We need a push spinning toy for babies from about six months, who can slap an object but cannot yet twist, wind or grip a small knob. The child pushes the top of the toy down, and a colourful display whirls and rattles where it can be watched but never reached. The toy then readies itself for the next push. It takes the character of a baby dinosaur just out of its egg, and the face must keep looking forward.

It lives on floors and low tables indoors. It is slapped off centre, dropped, dragged by whatever sticks out, chewed, and wiped with a damp cloth, but not immersed. No small part may come free in the toy-safety tests for children under three. It works without batteries and mates with no other product.

This is a cheap toy, so cost counts in every piece. The maker is a plastics toy moulder with hand assembly benches. It wants moving side cores in its moulds only where they can't be avoided, and assembly that one operator can do with simple nests.

| Need | Target or limit |
|---|---|
| Yearly volume | 200,000 |
| Carton, inside | 160 x 160 x 300 mm, toy upright |
| Mass | at most 550 g |
| Slow push to full travel | at most 12 N |
| Spin after one brisk push of 0.12 s | at least 2 s |
| Gap that closes on a finger | at least 12 mm left at full travel |
| Stands on a slope | 10 degrees, any way round |
| Pull on the top, 10 s | 90 N upward, 67 N sideways |
| Twist on the top | 0.34 N m |
| Impact on the top | 1 kg from 100 mm |
| Drops on a hard floor | from 850 mm, nothing comes loose |

The designer's answer:

**What a slap asks for**

The baby's only input is a downward blow, often off centre. The 1 kg weight brings 1 J. If spring, rotor and first contact take 0.4 J, a frame of about 100 N/mm sees √(2 × 0.6 J × 100 N/mm) = 350 N. That is an estimate to be tested, and I size the load path for it.

The 2 s of spin sets a friction budget. I estimate the rotor's inertia at 7.2e-5 kg m². A 16 mm push in 0.12 s, with one turn per 36 mm, gives 23 rad/s. Drag may then be at most 7.2e-5 × 23 / 2 s = 0.83 N mm, which rules out most ordinary bearings and ratchets.

**A head that pushes, a belly that spins**

A classic top that spins as a whole would turn the face away and whirl against fingers. So the body stands still on four feet, the head is the plunger, and the display turns inside a clear dome. The display is a striped column on a mirrored floor, with four loose balls for the rattle. At 21.3 mm the balls are small parts, so the dome is also a safety enclosure.

The drive needs 68 mm of height from the spindle well's floor to the dome's top. Stacked above the 64 mm column, it would bring the toy to about 326 mm, too tall for the carton. I put it inside the column, and the toy is 265 mm high.

**Turning a push into spin**

A rack and pinion could do it, but a vertical rack turns a level shaft, so it also needs a bevel pair and more bearings. A twisted blade through a slotted nut needs two mouldings. The blade is 14 x 4 mm with a 36 mm lead, which stands at 39 degrees at its edge. Half that lead would double the speed but flatten the edge to 22 degrees, where friction eats much more of the push.

Stroke is 16 mm, or 160 degrees of turn. At full push the blade's point is 2 mm above the floor of its well, so 3 mm more stroke would hit it.

**Letting go without drag**

The rotor must run on while the head returns. Two sprung pawls at 0.2 N each, 12 mm from the axis, would drag 2 × 0.2 × 0.25 × 12 = 1.2 N mm, over the budget. Instead the nut floats. A push presses its 16 ramp teeth, 1.2 mm high, into the rotor. The return lifts it 1.9 mm, clear by 0.7 mm. If it sinks back, the ramps flick it up.

The price is lost stroke: the nut must sink and may turn by up to a tooth before it bites. I put this at 4.7 mm at worst, which leaves 113 degrees of drive.

**A pivot that hardly rubs**

The rotor with its trim weighs about 70 g. On a plastic shoulder of 4 mm mean radius it would drag 0.7 N × 0.25 × 4 mm = 0.7 N mm, nearly the whole budget. It stands instead on a 5 mm steel ball that turns on the end of a steel pin. A slap passes through the same ball: 350 N on 19 mm² of socket is 18 MPa, which ABS carries.

At the top an acetal lid runs on an ABS spigot. This journal stays dry, because grease in so wide a joint would brake the rotor. Only the pivot and the blade are greased.

**A plunger that doesn't jam or pinch**

The neck is 33 mm across and slides in 28 mm of collar. At a friction of 0.2 it jams only if pushed more than 28 / (2 × 0.2) = 70 mm off the axis; the muzzle ends at 56 mm. The neck is acetal, since ABS would run badly on the ABS collar.

Two keys in the housing keep the face forward. The collar stops the neck's flange at the top and the housing floor stops it at the bottom, so a hard slap bypasses the spring. The spring is 1.3 mm wire with 12 active coils, 0.32 N/mm. It gives 3.5 N at rest, against less than 1.5 N of plunger weight, and 8.6 N at full push.

**Balls that rattle and stay in**

The turning floor drags the balls outward, and four upright ribs on the dome knock them back. Two balls abreast need 42.6 mm and the track is about 39.5 mm at most, so they can't sit side by side. HDPE is slippery enough to keep a pair from wedging. The ring's fence leaves 1.5 mm round the rotor's rim. The dome's ribs also take the four screws from the base, so no extra bosses show.

**Mouldings for 200,000 a year**

At this volume nearly everything is injection moulded, mostly with walls near 2 mm. Ring, dome, housing, collar, rotor, lid, nut and head shells need only two-plate moulds, so their features run along the draw. Side slides go where the shape forces them: the base, whose feet spread under the bowl; the neck, with its flange and cross holes; and the spiral stripe. Spindle and cap need one side pin each.

Shells, rotor and stripe are ABS, the dome in its transparent grade. Spindle, neck and lid are acetal, and the nut is nylon to run on the acetal blade. Ball halves are welded in pairs. The mirror is die-cut metallised PET film and the spring is coiled wire. The pin (ISO 2338, 5 x 20), the steel ball and 13 equal 2.9 x 13 screws are bought.

**Closing it with loose balls inside**

1. Weld the balls. Build the rotor with steel ball, mirror, stripe, nut and lid.
2. Screw the spindle to the neck.
3. Hang the housing in the dome, add spring and neck, and screw the collar down from inside.
4. Close the head round the neck, drop in the eggshell cap, and drive two screws from behind. Put the ring under the dome.
5. Stand the base in a nest, press in the pin, and set the rotor and balls on it. The nest's jaws hold the disc level and fence the balls.
6. Lower the top. The spindle's point finds the nut and winds in. Open the jaws once the ring surrounds the balls, and drive four screws from below.

The toy is never turned over while open.

**Check against the brief**

- Carton: met. 143 mm over the ring, 155 mm diagonally over the toes, 265 mm high, in 160 x 160 x 300 mm.
- Mass: met, about 450 g of 550 g.
- Slow push: to be tested. The spring takes 8.6 N, which leaves 3.4 N for friction.
- Spin: to be tested. I estimate 0.4 to 0.65 N mm of drag, so 2.5 to 4 s.
- Finger gap: met as drawn. 28.5 mm between head and collar less 16 mm of stroke leaves 12.5 mm, against 12 mm; the tolerance chain must be shown to fit the 0.5 mm between.
- Slope: met. The feet reach 64 mm from the axis at the nearest tipping edge. Even with the mass centre at two thirds of the height, it tips at 20 degrees, against 10.
- Upward pull: to be tested. The neck's stop sees only 0.7 MPa. The weak spot is the head's upper screw well, which holds the cap: if it carried a pull on the rim alone, I estimate 38 MPa, close to yield. The front shell's boss should take most of it; if not, the well needs a thicker wall.
- Sideways pull: to be tested. 67 N at the cap puts about 290 N on the collar's mouth. Collar, housing and back shell would not bear that for long; the test lasts 10 s. Their stresses must be worked out first, and walls thickened to suit.
- Twist: to be tested. 0.34 N m puts 9.7 N on each key, about 2.5 MPa.
- Impact: to be tested. With the rotor held and no friction, 350 N would twist the blade to 350 × 36 / 2π / 58 mm³ = 35 MPa, against 38 MPa at yield. Friction lowers this, but a stiffer frame would raise it: above about 120 N/mm the blade must be thicker.
- Drops: to be tested. Four screws alone keep the dome shut, and the balls behind it can choke a baby. A fall brings 0.45 × 9.81 × 0.85 = 3.75 J, on the same frame √(2 × 3.75 J × 100 N/mm) = 870 N. Were all of it pull, each screw would bear 220 N. Its 5.4 mm of full thread in ABS, π × 2.9 × 5.4 = 49 mm² at a cautious 10 MPa, should hold 490 N. A fall on the ring's edge loads the four unevenly, so the dome must stay shut in that one too. Longer screws fit the ribs if the worst sees over 490 N. A fall on the head could, by the impact sum, twist the blade to 86 MPa. Friction won't halve that, so the blade must be thickened or the clutch made to slip.
- Chewing and wiping: to be tested. Bites on rim and toes, and the colours' fastness to saliva and cloth, aren't shown.
- Volume: not shown. The processes suit it, but cavities, cycle times and bench hours have to be worked out. Cost: not costed; quotes are needed before release.

design.py (build123d, millimetres) builds the pieces and their assembly, and ends with product, the parts list, where each made piece names the folder of its shop programs. Its other words: bodies: what moves as one, the first standing still; joins: how the copies of a body hold; joints: a tree, each at 0 in the pose drawn; rattles: tumbles in a closed room; stops: copies that meet at the end of a range; followers: pushed along until they touch; springs: their two ends; order: each copy with the way it comes from, and how far; show: about six seconds of the product at work; yearly: how many are made in a year; spec: the ratings, loads, sizes and flows of such a product; lead: screwed in along its way.

FILE: design.py
"""Push-down dinosaur spinner: the head drives a twisted spindle through a floating clutch nut, which spins the rotor."""
from functools import cache
from math import cos, radians, sin, tan

from build123d import *


WALL = 2
TAPER = 0.6  # draft, degrees
DRAFT = tan(radians(TAPER))
DEEP = 1.8  # deep wells and short rings take so many times the draft
PLAY = 0.25  # a side, in running fits
FIT = 0.1  # a side, in fixed seats
STROKE = 16
SCREW_D, SCREW_L, PILOT_D, CLEAR_D = 2.9, 13, 2.3, 3.3  # ST2.9 tapping screw
BOSS_D = 6  # round a screw
PIN_D, PIN_L, PIN_EDGE, PIN_IN = 5, 20, 0.5, 12  # ISO 2338 dowel in the hub; a steel ball as wide turns on its end, greased
PRESS = 0.08  # on the diameter of pin and ball

# Base and ring. Curves are (radius, height), from the bottom up.
BASE_H, SKIRT_R, BOWL_Z = 38, 40, 4
BOWL = [(37, BOWL_Z), (48, 7.8), (56, 13), (62, 19), (66, 26.5), (68.1, 33), (68.7, BASE_H)]
FEET, FOOT_AT = 4, 44.8
FOOT = [(29.8, 0), (28.8, 11), (26.2, 22), (19.5, 36)]
TOE_AT, TOE_R, TOE_ANGLE, TOE_BLEND = 22, 10.8, 47, 1.5
HUB_H, HUB_R, HUB_RIBS, WELL_D = 36, 15, 6, 6.2
BAND = [(70.2, -3), (71.5, 4), (70.6, 11.5)]
LEDGE_R, LEDGE_W, LEDGE_H = 60.4, 3, 12

# Dome and collar
DOME_H = 78
DOME_WALL, PAD_R, PAD_H = 2.5, 39.5, 1  # a pad thickens the roof that carries the head
DOME = [(67.6, 0), (67.2, 10), (65.2, 26), (61.1, 42), (54.1, 58), (47, 70), (41.3, DOME_H)]
RIB_AT, RIB_D, RIB_BORE = 63, 5.8, 24  # the ribs widen upward by the draft
COLLAR_H = 24
COLLAR = [(43.8, 1.2), (40.1, 6), (35.5, 10), (29, 14), (19.6, 17.8)]
BOSSES, BOSS_AT = 3, 25

# Rotor, spiral and balls
COLUMN_R, COLUMN_H = 24, 64
DISC_R, MIRROR_R, MIRROR_BORE, MIRROR_T = 59.1, 57.8, 2 * COLUMN_R + 0.6, 0.5
SPIRAL_PITCH, SPIRAL_W, SPIRAL_T, SPIRAL_TURNS = 27, 18.8, 2.4, 2.5
SPIRAL_START, SPIRAL_SINK = -100, 3.4  # angle of the lower tip; depth of the band's middle under the mirror there
SPIRAL_H = COLUMN_H - WALL - MIRROR_T
SPIRAL_BORE = [(COLUMN_R + FIT - z * DRAFT, z) for z in (0, SPIRAL_H)]
BALL_D = 21.3  # two abreast are too wide for the track, and meet too steeply to wedge in it
BALL_LIP, BALL_LIP_T, BALL_LEAD, BALL_TILT = 1.7, 0.9, 0.7, 75  # the welded seam and how it lies
SHEAR = 0.2  # a side, the interference that melts in the seam's ultrasonic shear joint
BALLS = {"Blue": (-25, 33), "Red": (31, 38), "Orange": (36, -9), "Yellow": (34.5, -34.5)}

# Drive
BLADE_W, BLADE_T, BLADE_L, LEAD = 14, 4, 54, 36  # greased; left-handed, so that the spiral seems to climb
POINT_L, POINT_END = 6, 0.25  # the blade's point, and the share of its section left at the end
TANG_L, SOCKET_L = 14, 12
SEAT_H, WELL_R, PIVOT_H, PIVOT_L = 26, 9.3, 1, 11.5  # clutch seat, spindle well and pivot cup in the rotor
NUT_R, NUT_T, NUT_STEM, NUT_LIFT = 13.4, 3, 8, 1.9
FUNNEL_R, FUNNEL_H = 3.8, 1.5  # leads the point into the nut's slot
TEETH, TOOTH_H, TOOTH_L, TOOTH_AT, TOOTH_W = 16, 1.2, 2.4, 9.8, 3.2
TOOTH_PLAY = 3  # degrees before the teeth meet, as the nut lies at rest
BLADE_HOLE_R = BLADE_W / 2 + 0.8  # in housing and lid
THRUST_W, THRUST_H = 1, 0.6  # the lifted nut idles on this ring, too small for friction to lock it
LID_R, LID_SCREWS, LID_AT, CHAMBER_H = 21.3, 3, 17, TOOTH_H + NUT_T + NUT_LIFT + THRUST_H
JOURNAL_R, JOURNAL_L, END_FLOAT = 9.6, 6, 1  # the top journal runs dry, acetal on ABS: grease would brake the rotor
FLANGE_R, FLANGE_T, CUP_R, KEY_W = 18.3, 3, 20.7, 3
NECK_IN = 11  # at rest the neck reaches so far into the dome, for a long guide
CUP_H = NECK_IN + STROKE
SPRING_D, SPRING_WIRE, SPRING_COILS, SPRING_FREE, SPRING_L = 21, 1.3, 12, 56, 45  # 3.5 to 8.6 N

# Neck and head
NECK_R = 16.5
NECK_L, WEB_Z = 96, SPRING_L - STROKE
NECK_BORE = [(NECK_R - WALL - 0.3, WEB_Z + WALL), (NECK_R - WALL + 0.4, NECK_L)]  # above the web
CHEEK_Z = 30
CHEEK = [(0, -31.2), (16.5, -29.2), (27, -23.8), (35, -16), (39.5, -7.5), (40.8, 0), (39, 8), (34, 15), (25, 20.6), (13, 24), (0, 25)]
MUZZLE = [(-56, 0.04, 6), (-54.3, 0.28, 5.8), (-50, 0.51, 5.2), (-43, 0.71, 4), (-34, 0.85, 2.4), (-24, 0.93, 1.1), (-12, 0.98, 0.3), (0, 1, 0),
          (11, 0.96, 0), (21, 0.84, 0), (30, 0.64, 0), (36.5, 0.35, 0), (39, 0.04, 0)]  # y, scale and rise of the cheek outline
CROWN_H, CROWN_R, CROWN_SLOPE = 89, 11, 0.05
SKULL = [(26, 18), (33.5, 30), (34.9, 43), (34, 50), (31.4, 58), (27, 70), (21, 81), (CROWN_R, CROWN_H)]
NOSTRIL_AT, NOSTRIL_R, NOSTRIL_W = (17.2, 42.8), 7, 6.6
NOSTRIL = [(-60, -48.0), (-32, -48.5), (-4, -47.2), (24, -44.9), (52, -42.7), (80, -42.6), (108, -45.3), (136, -46.6)]  # angle round the nostril, y of its crest
SEAM_LIP = 1.5  # the front shell laps into the back one
POST_D, POST_BORE, SLEEVE_T = 11, 7, 1  # screw wells of the back shell; sleeves round the front shell's bosses
NECK_POST_Z, NECK_POST_Y, NECK_POST_IN = 22, -36, 3  # the lower well passes through the neck and ends in its sleeve
CAP_POST_Z = 60  # the upper screw passes through the cap's stem

# Eggshell cap
CAP_H = 30.5
CAP = [(35, -10), (34.1, -3), (32.1, 5), (29.2, 12), (23.4, 20), (18.6, 24.3), (12, 28), (4, CAP_H)]
WAVES, WAVE_H, RIM_AT, RIM_LIFT = 8, 3.3, 8.8, 3.8  # along the curve; the rim is lifted over the eyes, and alike at the back
CAP_RINGS = [1, 0.94, 0.84, 0.68, 0.52, 0.38, 0.26, 0.17, 0.115, 0.08]  # shares of the way from rim to top
BEAD = [(0.055, 0.45), (0.03, 0.8), (0.008, 0.4), (0, -0.6), (0.012, -1.6), (0.04, -WALL)]  # share, and how far proud of the skin
STEM_W, STEM_D, STEM_T, STEM_END = 22, 26, 1.2, 6  # a channel, at its lower end; how far it runs past its screw
STEM_FRONT, STEM_BACK = -STEM_D / 2 - 0.1, -STEM_D / 2 + STEM_T + 0.08  # the faces of its web at the screw
SEAT_R, SEAT_T, SEAT_Z = 22, 1.4, 13.4  # the ring on which the cap sits
PATCH_H = 0.4
PATCHES = [  # raised, in plan; repeated on the back
    [(-18, -21), (-11.5, -24.5), (-7.5, -22), (-5.5, -17.5), (-12.5, -14), (-16.5, -16)],
    [(-6, -27.5), (3, -29.5), (11, -26.5), (10.5, -22.3), (1, -22), (-4.5, -24)],
    [(-3, -18), (4, -19.7), (11, -19), (13.5, -15), (9.5, -10), (1.5, -10)],
    [(21, -4), (25, -7), (27, 0), (25, 7), (21, 4)],
    [(28.5, -7), (31, -8), (32.5, 0), (31, 8), (28.5, 7), (28.7, 0)],
    [(6, -3), (10.5, -4.5), (11, 3.5), (6, 3)]]

# Heights of the pieces' origins above the floor
DOME_Z = BASE_H + WALL
PIN_Z = HUB_H - PIN_IN
THRUST_Z = PIN_Z + PIN_L + PIN_D / 2
ROTOR_Z = THRUST_Z + PIN_D / 2 - PIVOT_H
MIRROR_TOP = ROTOR_Z + WALL + MIRROR_T
BALL_Z = MIRROR_TOP + BALL_D / 2
NUT_Z = ROTOR_Z + SEAT_H
LID_Z = NUT_Z + CHAMBER_H
NECK_Z = DOME_Z + DOME_H + PAD_H - NECK_IN
COLLAR_Z = DOME_Z + DOME_H - WALL
CUP_Z = NECK_Z - STROKE
SPINDLE_Z = CUP_Z + SPRING_L - TANG_L
HEAD_Z, CAP_Z = 168.5, 234.5  # over 12 mm stay for fingers under the chin at full stroke

STANDING = (Align.CENTER, Align.CENTER, Align.MIN)


def section(*runs):
    """A face in the XZ plane through corners (r, z) and curves [(r, z), ...]."""
    runs = [[Vector(r, 0, z) for r, z in (run if isinstance(run, list) else [run])] for run in runs]
    curves = [Edge.make_spline(run) for run in runs if len(run) > 1]
    lines = [Edge.make_line(a[-1], b[0]) for a, b in zip(runs, runs[1:] + runs[:1])]
    return Face(Wire(curves + lines))


def inset(curve, wall):
    """The curve that lies one wall inside this one."""
    edge = Edge.make_spline([Vector(p) for p in curve])
    ways = [edge.tangent_at(Vector(p)) for p in curve]
    return [(r - wall / way.Y, z) if way.Y > abs(way.X) else (r, z + wall / way.X) for (r, z), way in zip(curve, ways)]


def turned(curve, wall=0):
    """The solid of revolution within a curve, less a wall."""
    curve = inset(curve, wall)
    return Solid.revolve(section((0, curve[0][1]), curve, (0, curve[-1][1])), 360, Axis.Z)


def drafted(d, length, way=-1, mode=Mode.ADD):
    """A standing boss or hole that narrows (-1) or widens (1) by the draft."""
    return Cone(d / 2, d / 2 + way * length * DRAFT, length, align=STANDING, mode=mode)


def circles(part, *corners):
    """The round edges of a part that lie nearest to corners (r, z) of its section."""
    edges = part.edges().filter_by(GeomType.CIRCLE)
    return [edges.sort_by(lambda e: abs(e.radius - r) + abs(e.arc_center.Z - z))[0] for r, z in corners]


def over_feet(radius):
    return PolarLocations(radius, FEET, 180 / FEET)


def under_collar():
    return PolarLocations(BOSS_AT, BOSSES, 90)


def under_lid():
    return PolarLocations(LID_AT, LID_SCREWS, 90)


def foot(wall):
    """One foot with three toes, pointing along X, less a wall."""
    with BuildPart() as paw:
        add(turned(FOOT, wall), rotation=(0, 0, 180))
        with PolarLocations(TOE_AT, 3, -TOE_ANGLE, 3 * TOE_ANGLE):
            Sphere(TOE_R - wall, 0, rotation=(0, 0, 180), align=None)
        fillet(paw.edges(Select.NEW).filter_by_position(Axis.Z, 1, TOE_R), TOE_BLEND + wall)
    return paw.part


def make_base():
    floor, boss = BOWL_Z + WALL, PIN_D / 2 + WALL
    with BuildPart() as towers:  # screw seats over the feet
        with over_feet(RIB_AT):
            drafted(WELL_D + 2 * WALL, BASE_H + 1)
        add(turned(BOWL, 0.75 * WALL), mode=Mode.INTERSECT)
    with BuildPart() as ribs:  # they brace the hub up to its top
        with BuildSketch(Plane.XY.offset(floor)), PolarLocations(HUB_R, HUB_RIBS):
            Rectangle(2 * (HUB_R - WALL), 0.9 * WALL)
        extrude(amount=HUB_H - floor, taper=TAPER)
        add(turned([(HUB_R + 5, floor), (boss - 0.3, HUB_H)]), mode=Mode.INTERSECT)
    with BuildPart() as base:
        for wall, mode in ((0, Mode.ADD), (WALL, Mode.SUBTRACT)):  # the feet are hollow from below
            drafted(2 * (SKIRT_R - wall), 2 * BOWL_Z, mode=mode)
            add([place * foot(wall) for place in over_feet(FOOT_AT)], mode=mode)
        add(turned(BOWL))
        add(turned(BOWL, WALL), mode=Mode.SUBTRACT)
        add(towers.part)
        with Locations(Plane.XY.offset(BASE_H - WALL).reverse()), over_feet(RIB_AT):
            drafted(WELL_D, BASE_H - TOE_R, 1, Mode.SUBTRACT)
            Cylinder(CLEAR_D / 2, 3 * WALL, mode=Mode.SUBTRACT)
        # Hollow hub for the pivot pin
        revolve(section((0, floor), (HUB_R, floor), (boss + 0.1, PIN_Z + WALL), (boss, HUB_H), (0, HUB_H)))
        add(ribs.part)
        revolve(section((0, BOWL_Z), (HUB_R - 1.3, BOWL_Z), (boss, PIN_Z - 2.5), (0, PIN_Z - 2.5)), mode=Mode.SUBTRACT)
        with Locations((0, 0, PIN_Z)):
            Cylinder((PIN_D - PRESS) / 2, PIN_L, align=STANDING, mode=Mode.SUBTRACT)
    return base.part


def make_ring():
    below, above = BOWL[-1][0] + PLAY, DOME[0][0] + 1.2
    with BuildPart() as ring:
        # The band's deck is clamped between base and dome
        revolve(section((LEDGE_R, 0), (below, 0), (below + 0.1, BAND[0][1]), BAND, (above + 0.2, BAND[-1][1]), (above, WALL),
                        (LEDGE_R + LEDGE_W, WALL), (LEDGE_R + LEDGE_W - 0.2, LEDGE_H), (LEDGE_R + 0.2, LEDGE_H)))
        fillet(circles(ring, BAND[0], BAND[-1], (above, BAND[-1][1])), 0.7)
        fillet(circles(ring, (LEDGE_R, LEDGE_H), (LEDGE_R + LEDGE_W, LEDGE_H)), 1.2)
        with BuildSketch(Plane.XY.offset(WALL)), over_feet(RIB_AT):  # the dome's ribs stand in gaps of the ledge
            Rectangle(RIB_D + 1, RIB_D + 2 * PLAY)
        extrude(amount=LEDGE_H, taper=-1, mode=Mode.SUBTRACT)
        with over_feet(RIB_AT):
            Hole(CLEAR_D / 2)
    return ring.part


def make_dome():
    with BuildPart() as ribs:  # they kick the balls and take the base's screws
        with over_feet(RIB_AT):
            drafted(RIB_D, DOME_H, 1)
        add(turned(DOME, WALL / 2), mode=Mode.INTERSECT)
    with BuildPart() as dome:
        add(turned(DOME))
        add(turned(DOME, DOME_WALL).split(Plane.XY.offset(DOME_H - WALL), Keep.BOTTOM), mode=Mode.SUBTRACT)
        add(ribs.part)
        with over_feet(RIB_AT):
            drafted(PILOT_D + 0.2, RIB_BORE, mode=Mode.SUBTRACT)
            Cylinder(SCREW_D / 2 + FIT, 1.3, align=STANDING, mode=Mode.SUBTRACT)  # relief, so that no thread starts at the edge
        with Locations((0, 0, DOME_H)):  # pad, and openings for the housing and the collar's screws
            Cone(PAD_R, PAD_R - 1.5 * PAD_H, PAD_H, align=STANDING)
            Hole(CUP_R + PLAY, WALL)
            with under_collar():
                Hole(CLEAR_D / 2, WALL)
    return dome.part


def make_collar():
    rim, bore, foot_z, stop = COLLAR[0][0], NECK_R + PLAY, 2 * WALL + PAD_H, NECK_Z + FLANGE_T - COLLAR_Z
    with BuildPart() as bosses:
        with Locations((0, 0, foot_z)), under_collar():
            drafted(BOSS_D, COLLAR_H, 1)
        with BuildSketch(Plane.XY.offset(foot_z)), PolarLocations(BOSS_AT, 2 * BOSSES, 90):  # gussets tie the guide to the bosses
            Rectangle(2 * (BOSS_AT - bore - 1), 0.6 * WALL)
        extrude(amount=COLLAR_H, taper=-TAPER)
        add(turned(COLLAR, WALL / 2), mode=Mode.INTERSECT)
    with BuildPart() as collar:
        # The rim laps over the dome; the bore runs on inside as the neck's guide and upper stop
        revolve(section((rim - 2.3, WALL + 0.2), (rim - 0.8, 0), (rim, 0), COLLAR, (bore + 2.3, COLLAR_H), (bore, COLLAR_H),
                        (bore + 0.3, stop), (bore + 1.6, stop), (bore + 1.75, foot_z + 1), inset(COLLAR, WALL)[:0:-1] + [(rim - 3.3, WALL + 0.2)]))
        fillet(collar.edges().group_by(Axis.Z)[-1], 0.7)
        fillet(circles(collar, COLLAR[-1]), 1)
        add(bosses.part)
        with Locations((0, 0, foot_z)), under_collar():
            drafted(PILOT_D + 0.1, SCREW_L - foot_z + 0.8, mode=Mode.SUBTRACT)
    return collar.part


def spring_ring():
    """The low wall that centres an end of the spring."""
    r = SPRING_D / 2 + 0.4
    return Solid.revolve(section((r, 0), (r + 1.3, 0), (r + 1.2, 2.5), (r + 0.1, 2.5)), 360, Axis.Z)


def make_housing():
    """The cup in which the neck slides. Its floor is the lower stop and its spigot the rotor's top journal"""
    top, bore, hole = CUP_H + WALL, FLANGE_R + PLAY, BLADE_HOLE_R
    with BuildPart() as housing:
        revolve(section((hole, 0), (hole + 0.1, -WALL - JOURNAL_L), (JOURNAL_R - 0.1, -WALL - JOURNAL_L), (JOURNAL_R, -WALL), (CUP_R - 0.3, -WALL),
                        (CUP_R, CUP_H), (BOSS_AT + 5, CUP_H), (BOSS_AT + 5, top), (bore + 0.3, top), (bore, 0)))
        fillet(circles(housing, (JOURNAL_R, -WALL)), 0.5)
        add(spring_ring())
        with BuildSketch(), PolarLocations(NECK_R + PLAY, 2, 90):  # keys against turning
            Rectangle(3, KEY_W, align=(Align.MIN, Align.CENTER))
        extrude(amount=STROKE + FLANGE_T - 2 * PLAY, taper=TAPER)
        with Locations((0, 0, top)), under_collar():
            Hole(CLEAR_D / 2, WALL)
    return housing.part


def ramp_teeth():
    """A ring of ramps on z = 0, with their steep faces looking anticlockwise"""
    with BuildPart() as tooth:
        with BuildSketch(Plane.YZ.offset(TOOTH_AT)):
            Polygon((-TOOTH_L, 0), (0, 0), (0, TOOTH_H), (-0.7, TOOTH_H), align=None)
        extrude(amount=TOOTH_W)
    return [Rot(Z=360 * i / TEETH) * tooth.part for i in range(TEETH)]


def make_rotor():
    top, under = COLUMN_R - (COLUMN_H - WALL) * DRAFT, SEAT_H - WALL
    grip, cup, centre, mouth = (PIN_D - PRESS) / 2, PIN_D / 2 + 0.15, THRUST_Z - ROTOR_Z, PIVOT_H - PIVOT_L
    with BuildPart() as rotor:
        revolve(section(
            (0, centre), (grip, centre), (grip, centre - 2.3), (cup, centre - 2.6), (cup + 0.1, mouth + 1.2),  # the thrust ball's seat and the pivot cup
            (cup + 1.2, mouth), (cup + 1.9, mouth), (cup + WALL, PIVOT_H),  # its mouth leads the pin in
            (WELL_R + WALL - 0.3, PIVOT_H), (WELL_R + WALL, under), (COLUMN_R - WALL - 0.4, under), (COLUMN_R - WALL, 0),
            (DISC_R, 0), (DISC_R, WALL + 0.8), (MIRROR_R + 0.3, WALL + 0.8), (MIRROR_R + 0.3, WALL),  # disc with a rim round the mirror
            (COLUMN_R, WALL), (top, COLUMN_H), (top - 1.7, COLUMN_H), (top - WALL, SEAT_H),  # column
            (WELL_R, SEAT_H), (WELL_R - 0.3, PIVOT_H + WALL), (0, PIVOT_H + WALL)))
        fillet(circles(rotor, (cup + WALL, PIVOT_H), (WELL_R + WALL, under), (COLUMN_R - WALL, under), (top - WALL, SEAT_H), (WELL_R, PIVOT_H + WALL)), 0.6)
        with Locations((0, 0, centre)):
            Sphere(grip, 0, align=None, mode=Mode.SUBTRACT)
        with Locations((0, 0, SEAT_H)):  # clutch teeth and the lid's bosses
            add(ramp_teeth())
            with under_lid():
                drafted(BOSS_D, CHAMBER_H)
        with Locations((0, 0, under)), under_lid():
            drafted(PILOT_D - 0.1, WALL + CHAMBER_H, 1, Mode.SUBTRACT)
    return rotor.part


def make_rotor_lid():
    """Shuts the nut in and runs on the housing's spigot; the column's bore centres it"""
    hole, bore, top = BLADE_HOLE_R, JOURNAL_R + PLAY, CUP_Z - WALL - END_FLOAT - LID_Z
    with BuildPart() as lid:
        revolve(section((hole, -THRUST_H), (hole + THRUST_W, -THRUST_H), (hole + THRUST_W + THRUST_H, 0), (LID_R, 0), (LID_R, WALL),
                        (bore + 1.8, WALL), (bore + 1.7, top), (bore + 0.1, top), (bore, WALL), (hole + 0.1, WALL)))
        fillet(circles(lid, (bore + WALL, WALL), (bore, top)), 0.6)
        with under_lid():
            Hole(CLEAR_D / 2)
    return lid.part


def twisted(face, top, length):
    """A face twisted down from a height as the spindle is; it lies along X at the spindle's shoulder."""
    start = Pos(Z=top - length) * Rot(Z=360 * (length - top) / LEAD) * face
    return Solid.extrude_linear_with_rotation(start, (0, 0, top - length), (0, 0, length), -360 * length / LEAD)


def funnel():
    return Pos(Z=TOOTH_H + NUT_T - FUNNEL_H) * Solid.make_cone(BLADE_T / 2, FUNNEL_R, FUNNEL_H)


def make_nut():
    """Floats on the spindle: a push seats its teeth, the return lifts them clear"""
    top, bore, stem = TOOTH_H + NUT_T, BLADE_W / 2 + PLAY, WELL_R - PLAY
    with BuildSketch() as gap:
        Rectangle(BLADE_W + WALL, BLADE_T + 2 * PLAY)
    with BuildPart() as slot:
        with Locations((0, 0, SPINDLE_Z - NUT_Z)):
            add(twisted(gap.face(), NUT_Z + top + 1 - SPINDLE_Z, NUT_T + 2))
        Cylinder(bore, top, align=STANDING, mode=Mode.INTERSECT)
    with BuildPart() as nut:
        revolve(section((0, TOOTH_H), (bore + 0.1, TOOTH_H), (bore + 0.2, -NUT_STEM), (stem - 0.1, -NUT_STEM), (stem, TOOTH_H),
                        (NUT_R, TOOTH_H), (NUT_R, top), (0, top)))
        with Locations(Location((0, 0, TOOTH_H), (180, 0, -TOOTH_PLAY))):
            add(ramp_teeth())
        add([slot.part, funnel()], mode=Mode.SUBTRACT)
    return nut.part


def blade_share(depth):
    """How much of its section the blade has at a depth under the tang."""
    return min(1, POINT_END + (1 - POINT_END) * (BLADE_L - depth) / POINT_L)


def make_spindle():
    """A twisted blade that runs on straight as its own tang, with no notch; its point finds the nut's slot"""
    with BuildSketch() as blade:
        SlotOverall(BLADE_W, BLADE_T)
    with BuildPart() as spindle:
        extrude(blade.face(), TANG_L)
        add(twisted(blade.face(), 0, BLADE_L - POINT_L))
        loft([Pos(Z=-depth) * Rot(Z=360 * depth / LEAD) * blade.face().scale(blade_share(depth)) for depth in range(BLADE_L - POINT_L, BLADE_L + 1)])
        revolve(section((0, 0), (1, 0), (BOSS_D / 2, TANG_L - SOCKET_L + 1), (BOSS_D / 2, TANG_L), (0, TANG_L)))
        with Locations(Plane.XY.offset(TANG_L).reverse()):
            drafted(PILOT_D + 0.1, SCREW_L - 1, mode=Mode.SUBTRACT)
    return spindle.part

def make_spiral():
    """A crowned band that winds up the tapered column."""
    half, r = SPIRAL_W / 2, COLUMN_R
    path = Edge.make_helix(SPIRAL_PITCH, SPIRAL_PITCH * SPIRAL_TURNS, r, angle=-TAPER)
    flank = [(r + 0.9, half), (r + 1.5, half - 1), (r + 2.1, half - 3.6)]
    crown = flank + [(r + SPIRAL_T, 0)] + [(x, -z) for x, z in flank[::-1]]
    tip = half - SPIRAL_SINK
    with BuildPart() as band:
        with Locations((0, 0, -SPIRAL_SINK)):
            add(Solid.sweep(section((r - 1, half + 0.25), crown, (r - 1, -half - 0.25)), path, is_frenet=True))
        Box(3 * r, 3 * r, SPIRAL_H, align=STANDING, mode=Mode.INTERSECT)
        with BuildSketch(Plane.YZ):  # rounded lower tip
            with BuildLine():
                RadiusArc((0.5, -1), (tip + 2, tip + 2.2), tip + 1)
                Polyline((tip + 2, tip + 2.2), (-1, tip + 2.2), (-1, -1), (0.5, -1))
            make_face()
        extrude(amount=2 * r, dir=(1, 0, 0), mode=Mode.SUBTRACT)
        add(turned(SPIRAL_BORE), mode=Mode.SUBTRACT)
    return band.part


def make_mirror():
    with BuildPart() as foil:
        with BuildSketch():
            Circle(MIRROR_R)
            Circle(MIRROR_BORE / 2, mode=Mode.SUBTRACT)
        extrude(amount=MIRROR_T)
    return foil.part


def make_ball_half():
    """Two like halves make a ball: the lip of each is led into the other's rebate and welds to its narrower end"""
    r = BALL_D / 2 - WALL
    lip, lead_in = r + BALL_LIP_T, r + BALL_LIP_T + FIT
    with BuildPart() as half:
        Sphere(BALL_D / 2, 0, align=None)
        Sphere(r, mode=Mode.SUBTRACT)
        revolve(Rot(Z=180) * section((r - 1, 0), (lead_in, 0), (lead_in, BALL_LEAD), (lip - SHEAR, BALL_LEAD + FIT + SHEAR),
                                     (lip - SHEAR, BALL_LIP + SHEAR), (r - 1, BALL_LIP + SHEAR)), revolution_arc=180, mode=Mode.SUBTRACT)
        revolve(Rot(Z=2) * section((r, 0), (r, -BALL_LIP), (lip, -BALL_LIP), (lip, 0)), revolution_arc=176)
    return half.part


def make_neck():
    web, bore, below = WEB_Z, NECK_R - 1.25 * WALL, Plane.XY.offset(WEB_Z).reverse()
    with BuildPart() as neck:
        # Stop flange below, and a web that carries the spring and the spindle
        revolve(section((0, web), (bore - 0.1, web), (bore + 0.2, 0), (FLANGE_R, 0), (FLANGE_R, FLANGE_T), (NECK_R, FLANGE_T), (NECK_R, NECK_L),
                        *NECK_BORE[::-1], (0, web + WALL)))
        for gap, way, mode in ((0.85 * WALL, -1, Mode.ADD), (FIT, 1, Mode.SUBTRACT)):  # socket for the spindle's tang
            with BuildSketch(below):
                SlotOverall(BLADE_W + 2 * gap, BLADE_T + 2 * gap)
            extrude(amount=SOCKET_L, taper=-way * TAPER, mode=mode)
            with Locations(below):
                drafted(BOSS_D + 2 * gap, SOCKET_L, way, mode)
        with Locations(below):
            add(spring_ring())
            Hole(CLEAR_D / 2, WALL)
        with PolarLocations(NECK_R + WALL, 2, 90):  # keyways
            Box(2 * WALL, KEY_W + 2 * PLAY, FLANGE_T, align=STANDING, mode=Mode.SUBTRACT)
        for y in (-NECK_R, NECK_R):  # holes for the head's lower well
            with BuildSketch(Plane.XZ), Locations((0, HEAD_Z + NECK_POST_Z - NECK_Z)):
                Circle(POST_D / 2 + (y - NECK_POST_Y) * DEEP * DRAFT + FIT)
            extrude(amount=-y, mode=Mode.SUBTRACT)
    return neck.part


@cache
def head_body(wall):
    """Skull and muzzle as one solid, less a wall."""
    across, up = 1 - wall / max(x for x, _ in CHEEK), 1 - 2 * wall / (CHEEK[-1][1] - CHEEK[0][1])
    outline = CHEEK + [(-x, z) for x, z in CHEEK[-2:0:-1]]
    rows = []
    for y, size, rise in MUZZLE:
        y *= 1 - wall / abs(MUZZLE[0 if y < 0 else -1][0])
        rows.append(Face(Wire(Edge.make_spline([Vector(x * size * across, y, CHEEK_Z + rise + z * size * up) for x, z in outline], periodic=True))))
    skull = inset(SKULL, wall)
    with BuildPart() as body:
        loft(rows)
        revolve(Rot(Z=90) * section((0, skull[0][1]), skull, (0, skull[-1][1] + CROWN_R * CROWN_SLOPE)))
    return body.part


def nostrils(wall):
    """Two round ridges that run back into the muzzle along the mould's draw, less a wall."""
    r, depth = NOSTRIL_W / 2 - wall, 22
    with BuildSketch() as crest:
        with BuildLine():
            ThreePointArc((-r, r), (0, 0), (r, r))
            Polyline((r, r), (r + 0.5, depth), (-r - 0.5, depth), (-r, r))
        make_face()
    with BuildPart() as ridge:
        loft([Pos(NOSTRIL_AT[0], y + wall, NOSTRIL_AT[1]) * Rot(Y=-angle) * Pos(X=NOSTRIL_R) * crest.face() for angle, y in NOSTRIL])
    return [ridge.part, ridge.part.mirror(Plane.YZ)]


def head_openings():
    """The holes for the neck and the cap's stem."""
    gap = 2 * ((CROWN_H - CAP_POST_Z + STEM_END) * DRAFT + FIT)
    return [Solid.make_cylinder(NECK_R + FIT, 14, Plane.XY.offset(-6)), Pos(Z=CROWN_H) * Box(STEM_W + gap, STEM_D + gap, 24, mode=Mode.PRIVATE)]


def front_room(wall, lip):
    """All that lies before the seam, and a lip behind it, a wall under the skin."""
    return head_body(wall).split(Plane.XZ.offset(-lip)) + Solid.make_box(120, 70, 120, Plane((-60, -70, -10)))


def well_ends():
    """The ends of the back shell's two screw wells, looking backward."""
    return [Location((0, y, z), (-90, 0, 0)) for y, z in ((NECK_POST_Y, NECK_POST_Z), (STEM_BACK, CAP_POST_Z))]


def make_head_front():
    sleeve, length = POST_D + 2 * FIT, 25
    with BuildPart() as bosses:  # each is tied to a thin sleeve by a web
        for y, z, socket in ((NECK_POST_Y, NECK_POST_Z, NECK_POST_IN), (STEM_FRONT, CAP_POST_Z, 0)):
            tip = Plane((0, y, z), x_dir=(1, 0, 0), z_dir=(0, -1, 0))
            with Locations(tip.offset(-socket)):
                drafted(sleeve + 2 * SLEEVE_T, length, 1)
                drafted(sleeve, length, mode=Mode.SUBTRACT)
            with BuildSketch(tip):
                Rectangle(SLEEVE_T, sleeve + SLEEVE_T)
            extrude(amount=length, taper=-TAPER)
            with Locations(tip):
                drafted(2 * SCREW_D, length, 1)
                drafted(PILOT_D + 0.1, length, mode=Mode.SUBTRACT)
        add(head_body(WALL / 2), mode=Mode.INTERSECT)
    with BuildPart() as shell:
        add([head_body(0), *nostrils(0)])
        add(nostrils(WALL), mode=Mode.SUBTRACT)
        add([head_body(WALL), *head_openings()], mode=Mode.SUBTRACT)
        add(front_room(WALL / 2 + FIT / 2, SEAM_LIP), mode=Mode.INTERSECT)
        add(bosses.part)
    return shell.part


def make_head_back():
    length = 80
    with BuildPart() as wells:
        with Locations(*well_ends()):
            drafted(POST_D, length, DEEP)
        add(head_body(WALL / 2), mode=Mode.INTERSECT)
    with BuildPart() as shell:
        add(head_body(0))
        add([head_body(WALL), *head_openings()], mode=Mode.SUBTRACT)
        add(front_room(WALL / 2 - FIT / 2, SEAM_LIP + FIT), mode=Mode.SUBTRACT)
        add(wells.part)
        with Locations(*well_ends()), Locations((0, 0, WALL)):
            drafted(POST_BORE, length, DEEP, Mode.SUBTRACT)
            Hole(CLEAR_D / 2, WALL)
    return shell.part


def cap_ring(share, proud):
    """Points round the cap, a share of the way from its wavy rim to its top, and proud of its skin."""
    meridian, points = Edge.make_spline([(r, 0, z) for r, z in CAP]), []
    for i in range(8 * WAVES):
        angle = 45 * i / WAVES
        rim = (RIM_AT - WAVE_H * cos(radians(WAVES * angle)) + RIM_LIFT * sin(radians(angle)) ** 2) / meridian.length
        along = rim + share * (1 - rim)
        points.append((meridian @ along + (meridian % along).rotate(Axis.Y, 90) * proud).rotate(Axis.Z, angle))
    return points


def closed(points):
    return Wire(Edge.make_spline(points, periodic=True, parameters=list(range(len(points) + 1))))


def make_cap():
    screw = HEAD_Z + CAP_POST_Z - CAP_Z
    rings = [(share, 0) for share in CAP_RINGS] + BEAD + [(share, -WALL) for share in CAP_RINGS[::-1]]
    with BuildPart() as patches:
        with BuildSketch(), PolarLocations(0, 2):
            add([Face(closed([Vector(p) for p in outline])) for outline in PATCHES])
        extrude(amount=CAP_H + 1, dir=(0, 0, 1))
        revolve(section(inset(CAP, -PATCH_H), inset(CAP, WALL / 2)[::-1]).rotate(Axis.Z, 30), mode=Mode.INTERSECT)
    with BuildPart() as mount:  # a ring sits on the skull; the stem keys the cap and takes the head's upper screw
        with Locations((0, 0, SEAT_Z)):
            drafted(2 * SEAT_R + SEAT_T, CAP_H / 2, DEEP)
            drafted(2 * SEAT_R - SEAT_T, CAP_H / 2, -DEEP, Mode.SUBTRACT)
        add(Pos(Z=HEAD_Z - CAP_Z) * turned(SKULL), mode=Mode.SUBTRACT)
        with BuildSketch(Plane.XY.offset(screw - STEM_END)):
            Rectangle(STEM_W, STEM_D)
            with Locations((0, STEM_T)):
                Rectangle(STEM_W - 2 * STEM_T, STEM_D, mode=Mode.SUBTRACT)
        extrude(amount=CAP_H - screw + STEM_END, taper=-TAPER)
        with Locations(Plane.XZ), Locations((0, screw)):
            Hole(CLEAR_D / 2, STEM_D)
        revolve(section((0, -CAP_H), (CAP[0][0], -CAP_H), inset(CAP, WALL / 2), (0, CAP_H - WALL / 2)).rotate(Axis.Z, 20), mode=Mode.INTERSECT)
    with BuildPart() as cap:
        add(Solid.make_loft([closed(cap_ring(*ring)) for ring in rings]))
        add(patches.part)
        with Locations((0, 0, CAP_H)):
            Cone(CAP[-1][0] - 0.2, CAP[-1][0] - 1, PATCH_H, align=STANDING)
        add(mount.part)
    return cap.part


def make_spring():
    with BuildPart() as spring:
        Cylinder(SPRING_D / 2, SPRING_L, align=STANDING)
        Hole(SPRING_D / 2 - SPRING_WIRE)
    return spring.part


def make_pivot_pin():
    with BuildPart() as pin:
        Cylinder(PIN_D / 2, PIN_L, align=STANDING)
        chamfer(pin.edges().filter_by(GeomType.CIRCLE), PIN_EDGE)
    return pin.part


def make_thrust_ball():
    with BuildPart() as ball:
        Sphere(PIN_D / 2)
    return ball.part


def make_screw():
    with BuildPart() as screw:
        revolve(section((0, -SCREW_L), (0.3, -SCREW_L), (SCREW_D / 2, 2.3 - SCREW_L), (SCREW_D / 2, 0), (2.75, 0), (2.75, 1.4), (1.8, 2.4), (0, 2.4)))
    return screw.part


if __name__ == "__main__":
    screw, half = make_screw(), make_ball_half()
    ball = {colour: [Location((x, y, BALL_Z), (turn, 0, 0)) for turn in (BALL_TILT, BALL_TILT + 180)] for colour, (x, y) in BALLS.items()}
    assembly = Compound(children=[
        Location() * make_base(),  # Base-1
        Location((0, 0, PIN_Z)) * make_pivot_pin(),  # Pivot pin-1
        Location((0, 0, BASE_H)) * make_ring(),  # Ring-1
        Location((0, 0, DOME_Z)) * make_dome(),  # Dome-1
        Location((0, 0, CUP_Z)) * make_housing(),  # Housing-1
        Location((0, 0, COLLAR_Z)) * make_collar(),  # Collar-1
        Location((0, 0, ROTOR_Z)) * make_rotor(),  # Rotor-1
        Location((0, 0, THRUST_Z)) * make_thrust_ball(),  # Thrust ball-1
        Location((0, 0, ROTOR_Z + WALL)) * make_mirror(),  # Mirror-1
        Location((0, 0, MIRROR_TOP), SPIRAL_START) * make_spiral(),  # Spiral-1
        Location((0, 0, NUT_Z)) * make_nut(),  # Clutch nut-1
        Location((0, 0, LID_Z)) * make_rotor_lid(),  # Rotor lid-1
        Location((0, 0, CUP_Z)) * make_spring(),  # Spring-1
        Location((0, 0, SPINDLE_Z)) * make_spindle(),  # Spindle-1
        Location((0, 0, NECK_Z)) * make_neck(),  # Neck-1
        Location((0, 0, HEAD_Z)) * make_head_front(),  # Head front-1
        Location((0, 0, HEAD_Z)) * make_head_back(),  # Head back-1
        Location((0, 0, CAP_Z)) * make_cap(),  # Cap-1
        *[place * half for place in ball["Blue"]],  # Blue ball half
        *[place * half for place in ball["Red"]],  # Red ball half
        *[place * half for place in ball["Orange"]],  # Orange ball half
        *[place * half for place in ball["Yellow"]],  # Yellow ball half
        *[place * Location((0, 0, BASE_H - WALL), (180, 0, 0)) * screw for place in over_feet(RIB_AT)],  # Screw
        *[place * Location((0, 0, COLLAR_Z), (180, 0, 0)) * screw for place in under_collar()],  # Screw
        Location((0, 0, SPINDLE_Z + TANG_L + WALL)) * screw,  # Screw-8
        *[place * Location((0, 0, LID_Z + WALL)) * screw for place in under_lid()],  # Screw
        *[Location((0, 0, HEAD_Z)) * place * Location((0, 0, WALL)) * screw for place in well_ends()],  # Screw
    ])

GREEN, BLUE, ORANGE, WHITE = "#92cc14 plastic", "#4c9ad8 plastic", "#e06c2c plastic", "#f2f2f4 plastic"
BALL_FINISH = {"Blue": BLUE, "Red": "#c02838 plastic", "Orange": "#ee8050 plastic", "Yellow": "#dcd828 plastic"}
UP, DOWN = [0, 0, 1], [0, 0, -1]
PUSH_TURN = 360 * STROKE / LEAD
BEATS = [(STROKE, PUSH_TURN, 0.6), (0, 360, 0.8), (STROKE, 360 + PUSH_TURN, 0.45), (0, 810, 0.85), (STROKE, 810 + PUSH_TURN, 0.35),
         (0, 1305, 0.8), (0, 1620, 1), (0, 1800, 1.2)]

product = {
    "name": "Push-down dinosaur spinner",
    "yearly": 200000,
    "pieces": {
        "Base": {"folder": "base", "material": "ABS", "finish": GREEN},
        "Ring": {"folder": "ring", "material": "ABS", "finish": BLUE},
        "Dome": {"folder": "dome", "material": "ABS", "finish": "clear"},  # the transparent grade (MABS), which screws and cleaners don't craze
        "Housing": {"folder": "housing", "material": "ABS", "finish": WHITE},
        "Collar": {"folder": "collar", "material": "ABS", "finish": ORANGE},
        "Rotor": {"folder": "rotor", "material": "ABS", "finish": BLUE},
        "Rotor lid": {"folder": "rotor_lid", "material": "acetal (POM)", "finish": WHITE},  # the bush of the top journal
        "Mirror": {"folder": "mirror", "material": "PET", "finish": "chrome"},  # self-adhesive film, bought aluminised and not plated
        "Spiral": {"folder": "spiral", "material": "ABS", "finish": WHITE},
        "Clutch nut": {"folder": "clutch_nut", "material": "PA6", "finish": WHITE},
        "Spindle": {"folder": "spindle", "material": "acetal (POM)", "finish": WHITE},
        "Spring": {"folder": "spring", "material": "spring steel", "finish": "steel"},
        "Neck": {"folder": "neck", "material": "acetal (POM)", "finish": GREEN},  # slides in the ABS collar under a slanting push
        "Head front": {"folder": "head_front", "material": "ABS", "finish": GREEN},
        "Head back": {"folder": "head_back", "material": "ABS", "finish": GREEN},
        "Cap": {"folder": "cap", "material": "ABS", "finish": WHITE},
        **{f"{colour} ball half": {"folder": "ball_half", "material": "HDPE", "finish": finish, "rattles": True} for colour, finish in BALL_FINISH.items()},
        "Pivot pin": {"bought": f"ISO2338 {PIN_D}x{PIN_L}"},
        "Thrust ball": {"bought": f"BALL {PIN_D}"},
        "Screw": {"bought": f"TAPPING {SCREW_D}x{SCREW_L}"},
    },
    "bodies": {
        "frame": ["Base-1"],
        "plunger": ["Neck-1", "Spindle-1", "Screw-8", "Head front-1", "Head back-1", "Cap-1", "Screw-12", "Screw-13"],
        "nut": ["Clutch nut-1"],
        "rotor": ["Rotor-1", "Rotor lid-1", "Mirror-1", "Spiral-1", "Thrust ball-1", "Screw-9", "Screw-10", "Screw-11",
                  *[f"{colour} ball half-{i}" for colour in BALLS for i in (1, 2)]],  # the balls lie loose, and roll and bounce as the floor drags them round
    },
    "joins": [
        ["Pivot pin-1", "Base-1", "press"], ["Thrust ball-1", "Rotor-1", "press"],  # each bottoms in its hole and keeps the other in
        ["Mirror-1", "Rotor-1", "glue"], ["Spiral-1", "Rotor-1", "glue"],  # adhesive backing; solvent cement
        *[[f"{colour} ball half-1", f"{colour} ball half-2", "weld"] for colour in BALLS],
    ],
    "joints": [
        {"name": "push", "type": "slide", "on": "frame", "moves": "plunger", "at": [0, 0, NECK_Z], "axis": DOWN, "range": [0, STROKE]},
        {"name": "twist", "type": "screw", "on": "plunger", "moves": "nut", "at": [0, 0, NUT_Z], "axis": DOWN, "pitch": -LEAD,
         "range": [0, 360 * (STROKE + NUT_LIFT) / LEAD]},
        {"name": "whirl", "type": "hinge", "on": "frame", "moves": "rotor", "at": [0, 0, ROTOR_Z + PIVOT_H], "axis": DOWN},
    ],
    "stops": [{"joint": "push", "at": 0, "between": ["Neck-1", "Collar-1"]}, {"joint": "push", "at": STROKE, "between": ["Neck-1", "Housing-1"]}],
    "followers": [{"joint": "twist", "between": ["Clutch nut-1", "Rotor-1"], "toward": -1}],
    "springs": [{"copy": "Spring-1", "from": ["frame", [0, 0, CUP_Z]], "to": ["plunger", [0, 0, CUP_Z + SPRING_L]]}],
    "order": [
        *[{"group": colour, "steps": [
            {"put": [f"{colour} ball half-2"]},
            {"put": [f"{colour} ball half-1"], "from": [0, -sin(radians(BALL_TILT)), cos(radians(BALL_TILT))], "travel": 15}]} for colour in BALLS],
        {"group": "spinner", "steps": [
            {"put": ["Rotor-1"]}, {"put": ["Thrust ball-1"], "from": DOWN, "travel": 15},
            *[{"put": [copy], "from": UP, "travel": 70} for copy in ("Mirror-1", "Spiral-1", "Clutch nut-1", "Rotor lid-1")],
            {"put": ["Screw-9", "Screw-10", "Screw-11"], "from": UP, "travel": 50}]},
        {"group": "stem", "steps": [
            {"put": ["Neck-1"]}, {"put": ["Spindle-1"], "from": DOWN, "travel": 35}, {"put": ["Screw-8"], "from": UP, "travel": 85}]},
        {"group": "top", "steps": [
            {"put": ["Dome-1"]},
            *[{"put": [copy], "from": UP, "travel": 100} for copy in ("Housing-1", "Spring-1", "@stem", "Collar-1")],
            {"put": ["Screw-5", "Screw-6", "Screw-7"], "from": DOWN, "travel": 95},
            {"put": ["Head back-1"], "from": [0, 1, 0], "travel": 110},
            {"put": ["Head front-1"], "from": [0, -1, 0], "travel": 75},
            {"put": ["Cap-1"], "from": UP, "travel": 45},
            {"put": ["Screw-12", "Screw-13"], "from": [0, 1, 0], "travel": 120},
            {"put": ["Ring-1"], "from": DOWN, "travel": 20}]},
        # The toy is closed upright. The nest's jaws hold the disc level and fence the balls until the ring is round them
        {"put": ["Base-1"]},
        {"put": ["Pivot pin-1"], "from": UP, "travel": 20},
        {"put": ["@spinner"], "from": UP, "travel": 20},
        *[{"put": [f"@{colour}"], "from": UP, "travel": 70} for colour in BALLS],
        {"put": ["@top"], "from": UP, "travel": 80, "lead": -LEAD, "at": [0, 0, NUT_Z]},  # held by the ring; the spindle winds into the nut
        {"put": ["Screw-1", "Screw-2", "Screw-3", "Screw-4"], "from": DOWN, "travel": 55},
    ],
    "show": [{"move": {"push": push, "whirl": turn}, "seconds": seconds, "steady": True} for push, turn, seconds in BEATS],
    "spec": {
        "size": [143, 143, 265], "grams": 450,
        "work": [{"drive": "push", "by": "hand", "out": "twist", "travel": PUSH_TURN}],
        "loads": [{"joint": "push", "newtons": 90}, {"on": "Cap-1", "newtons": 90, "way": UP},
                  {"on": "Cap-1", "newtons": 90, "way": UP, "at": [0, -CAP[1][0], CAP_Z]}, {"on": "Cap-1", "newtons": 67, "way": [0, 1, 0]}],  # brief toy abuse tests
    },
}
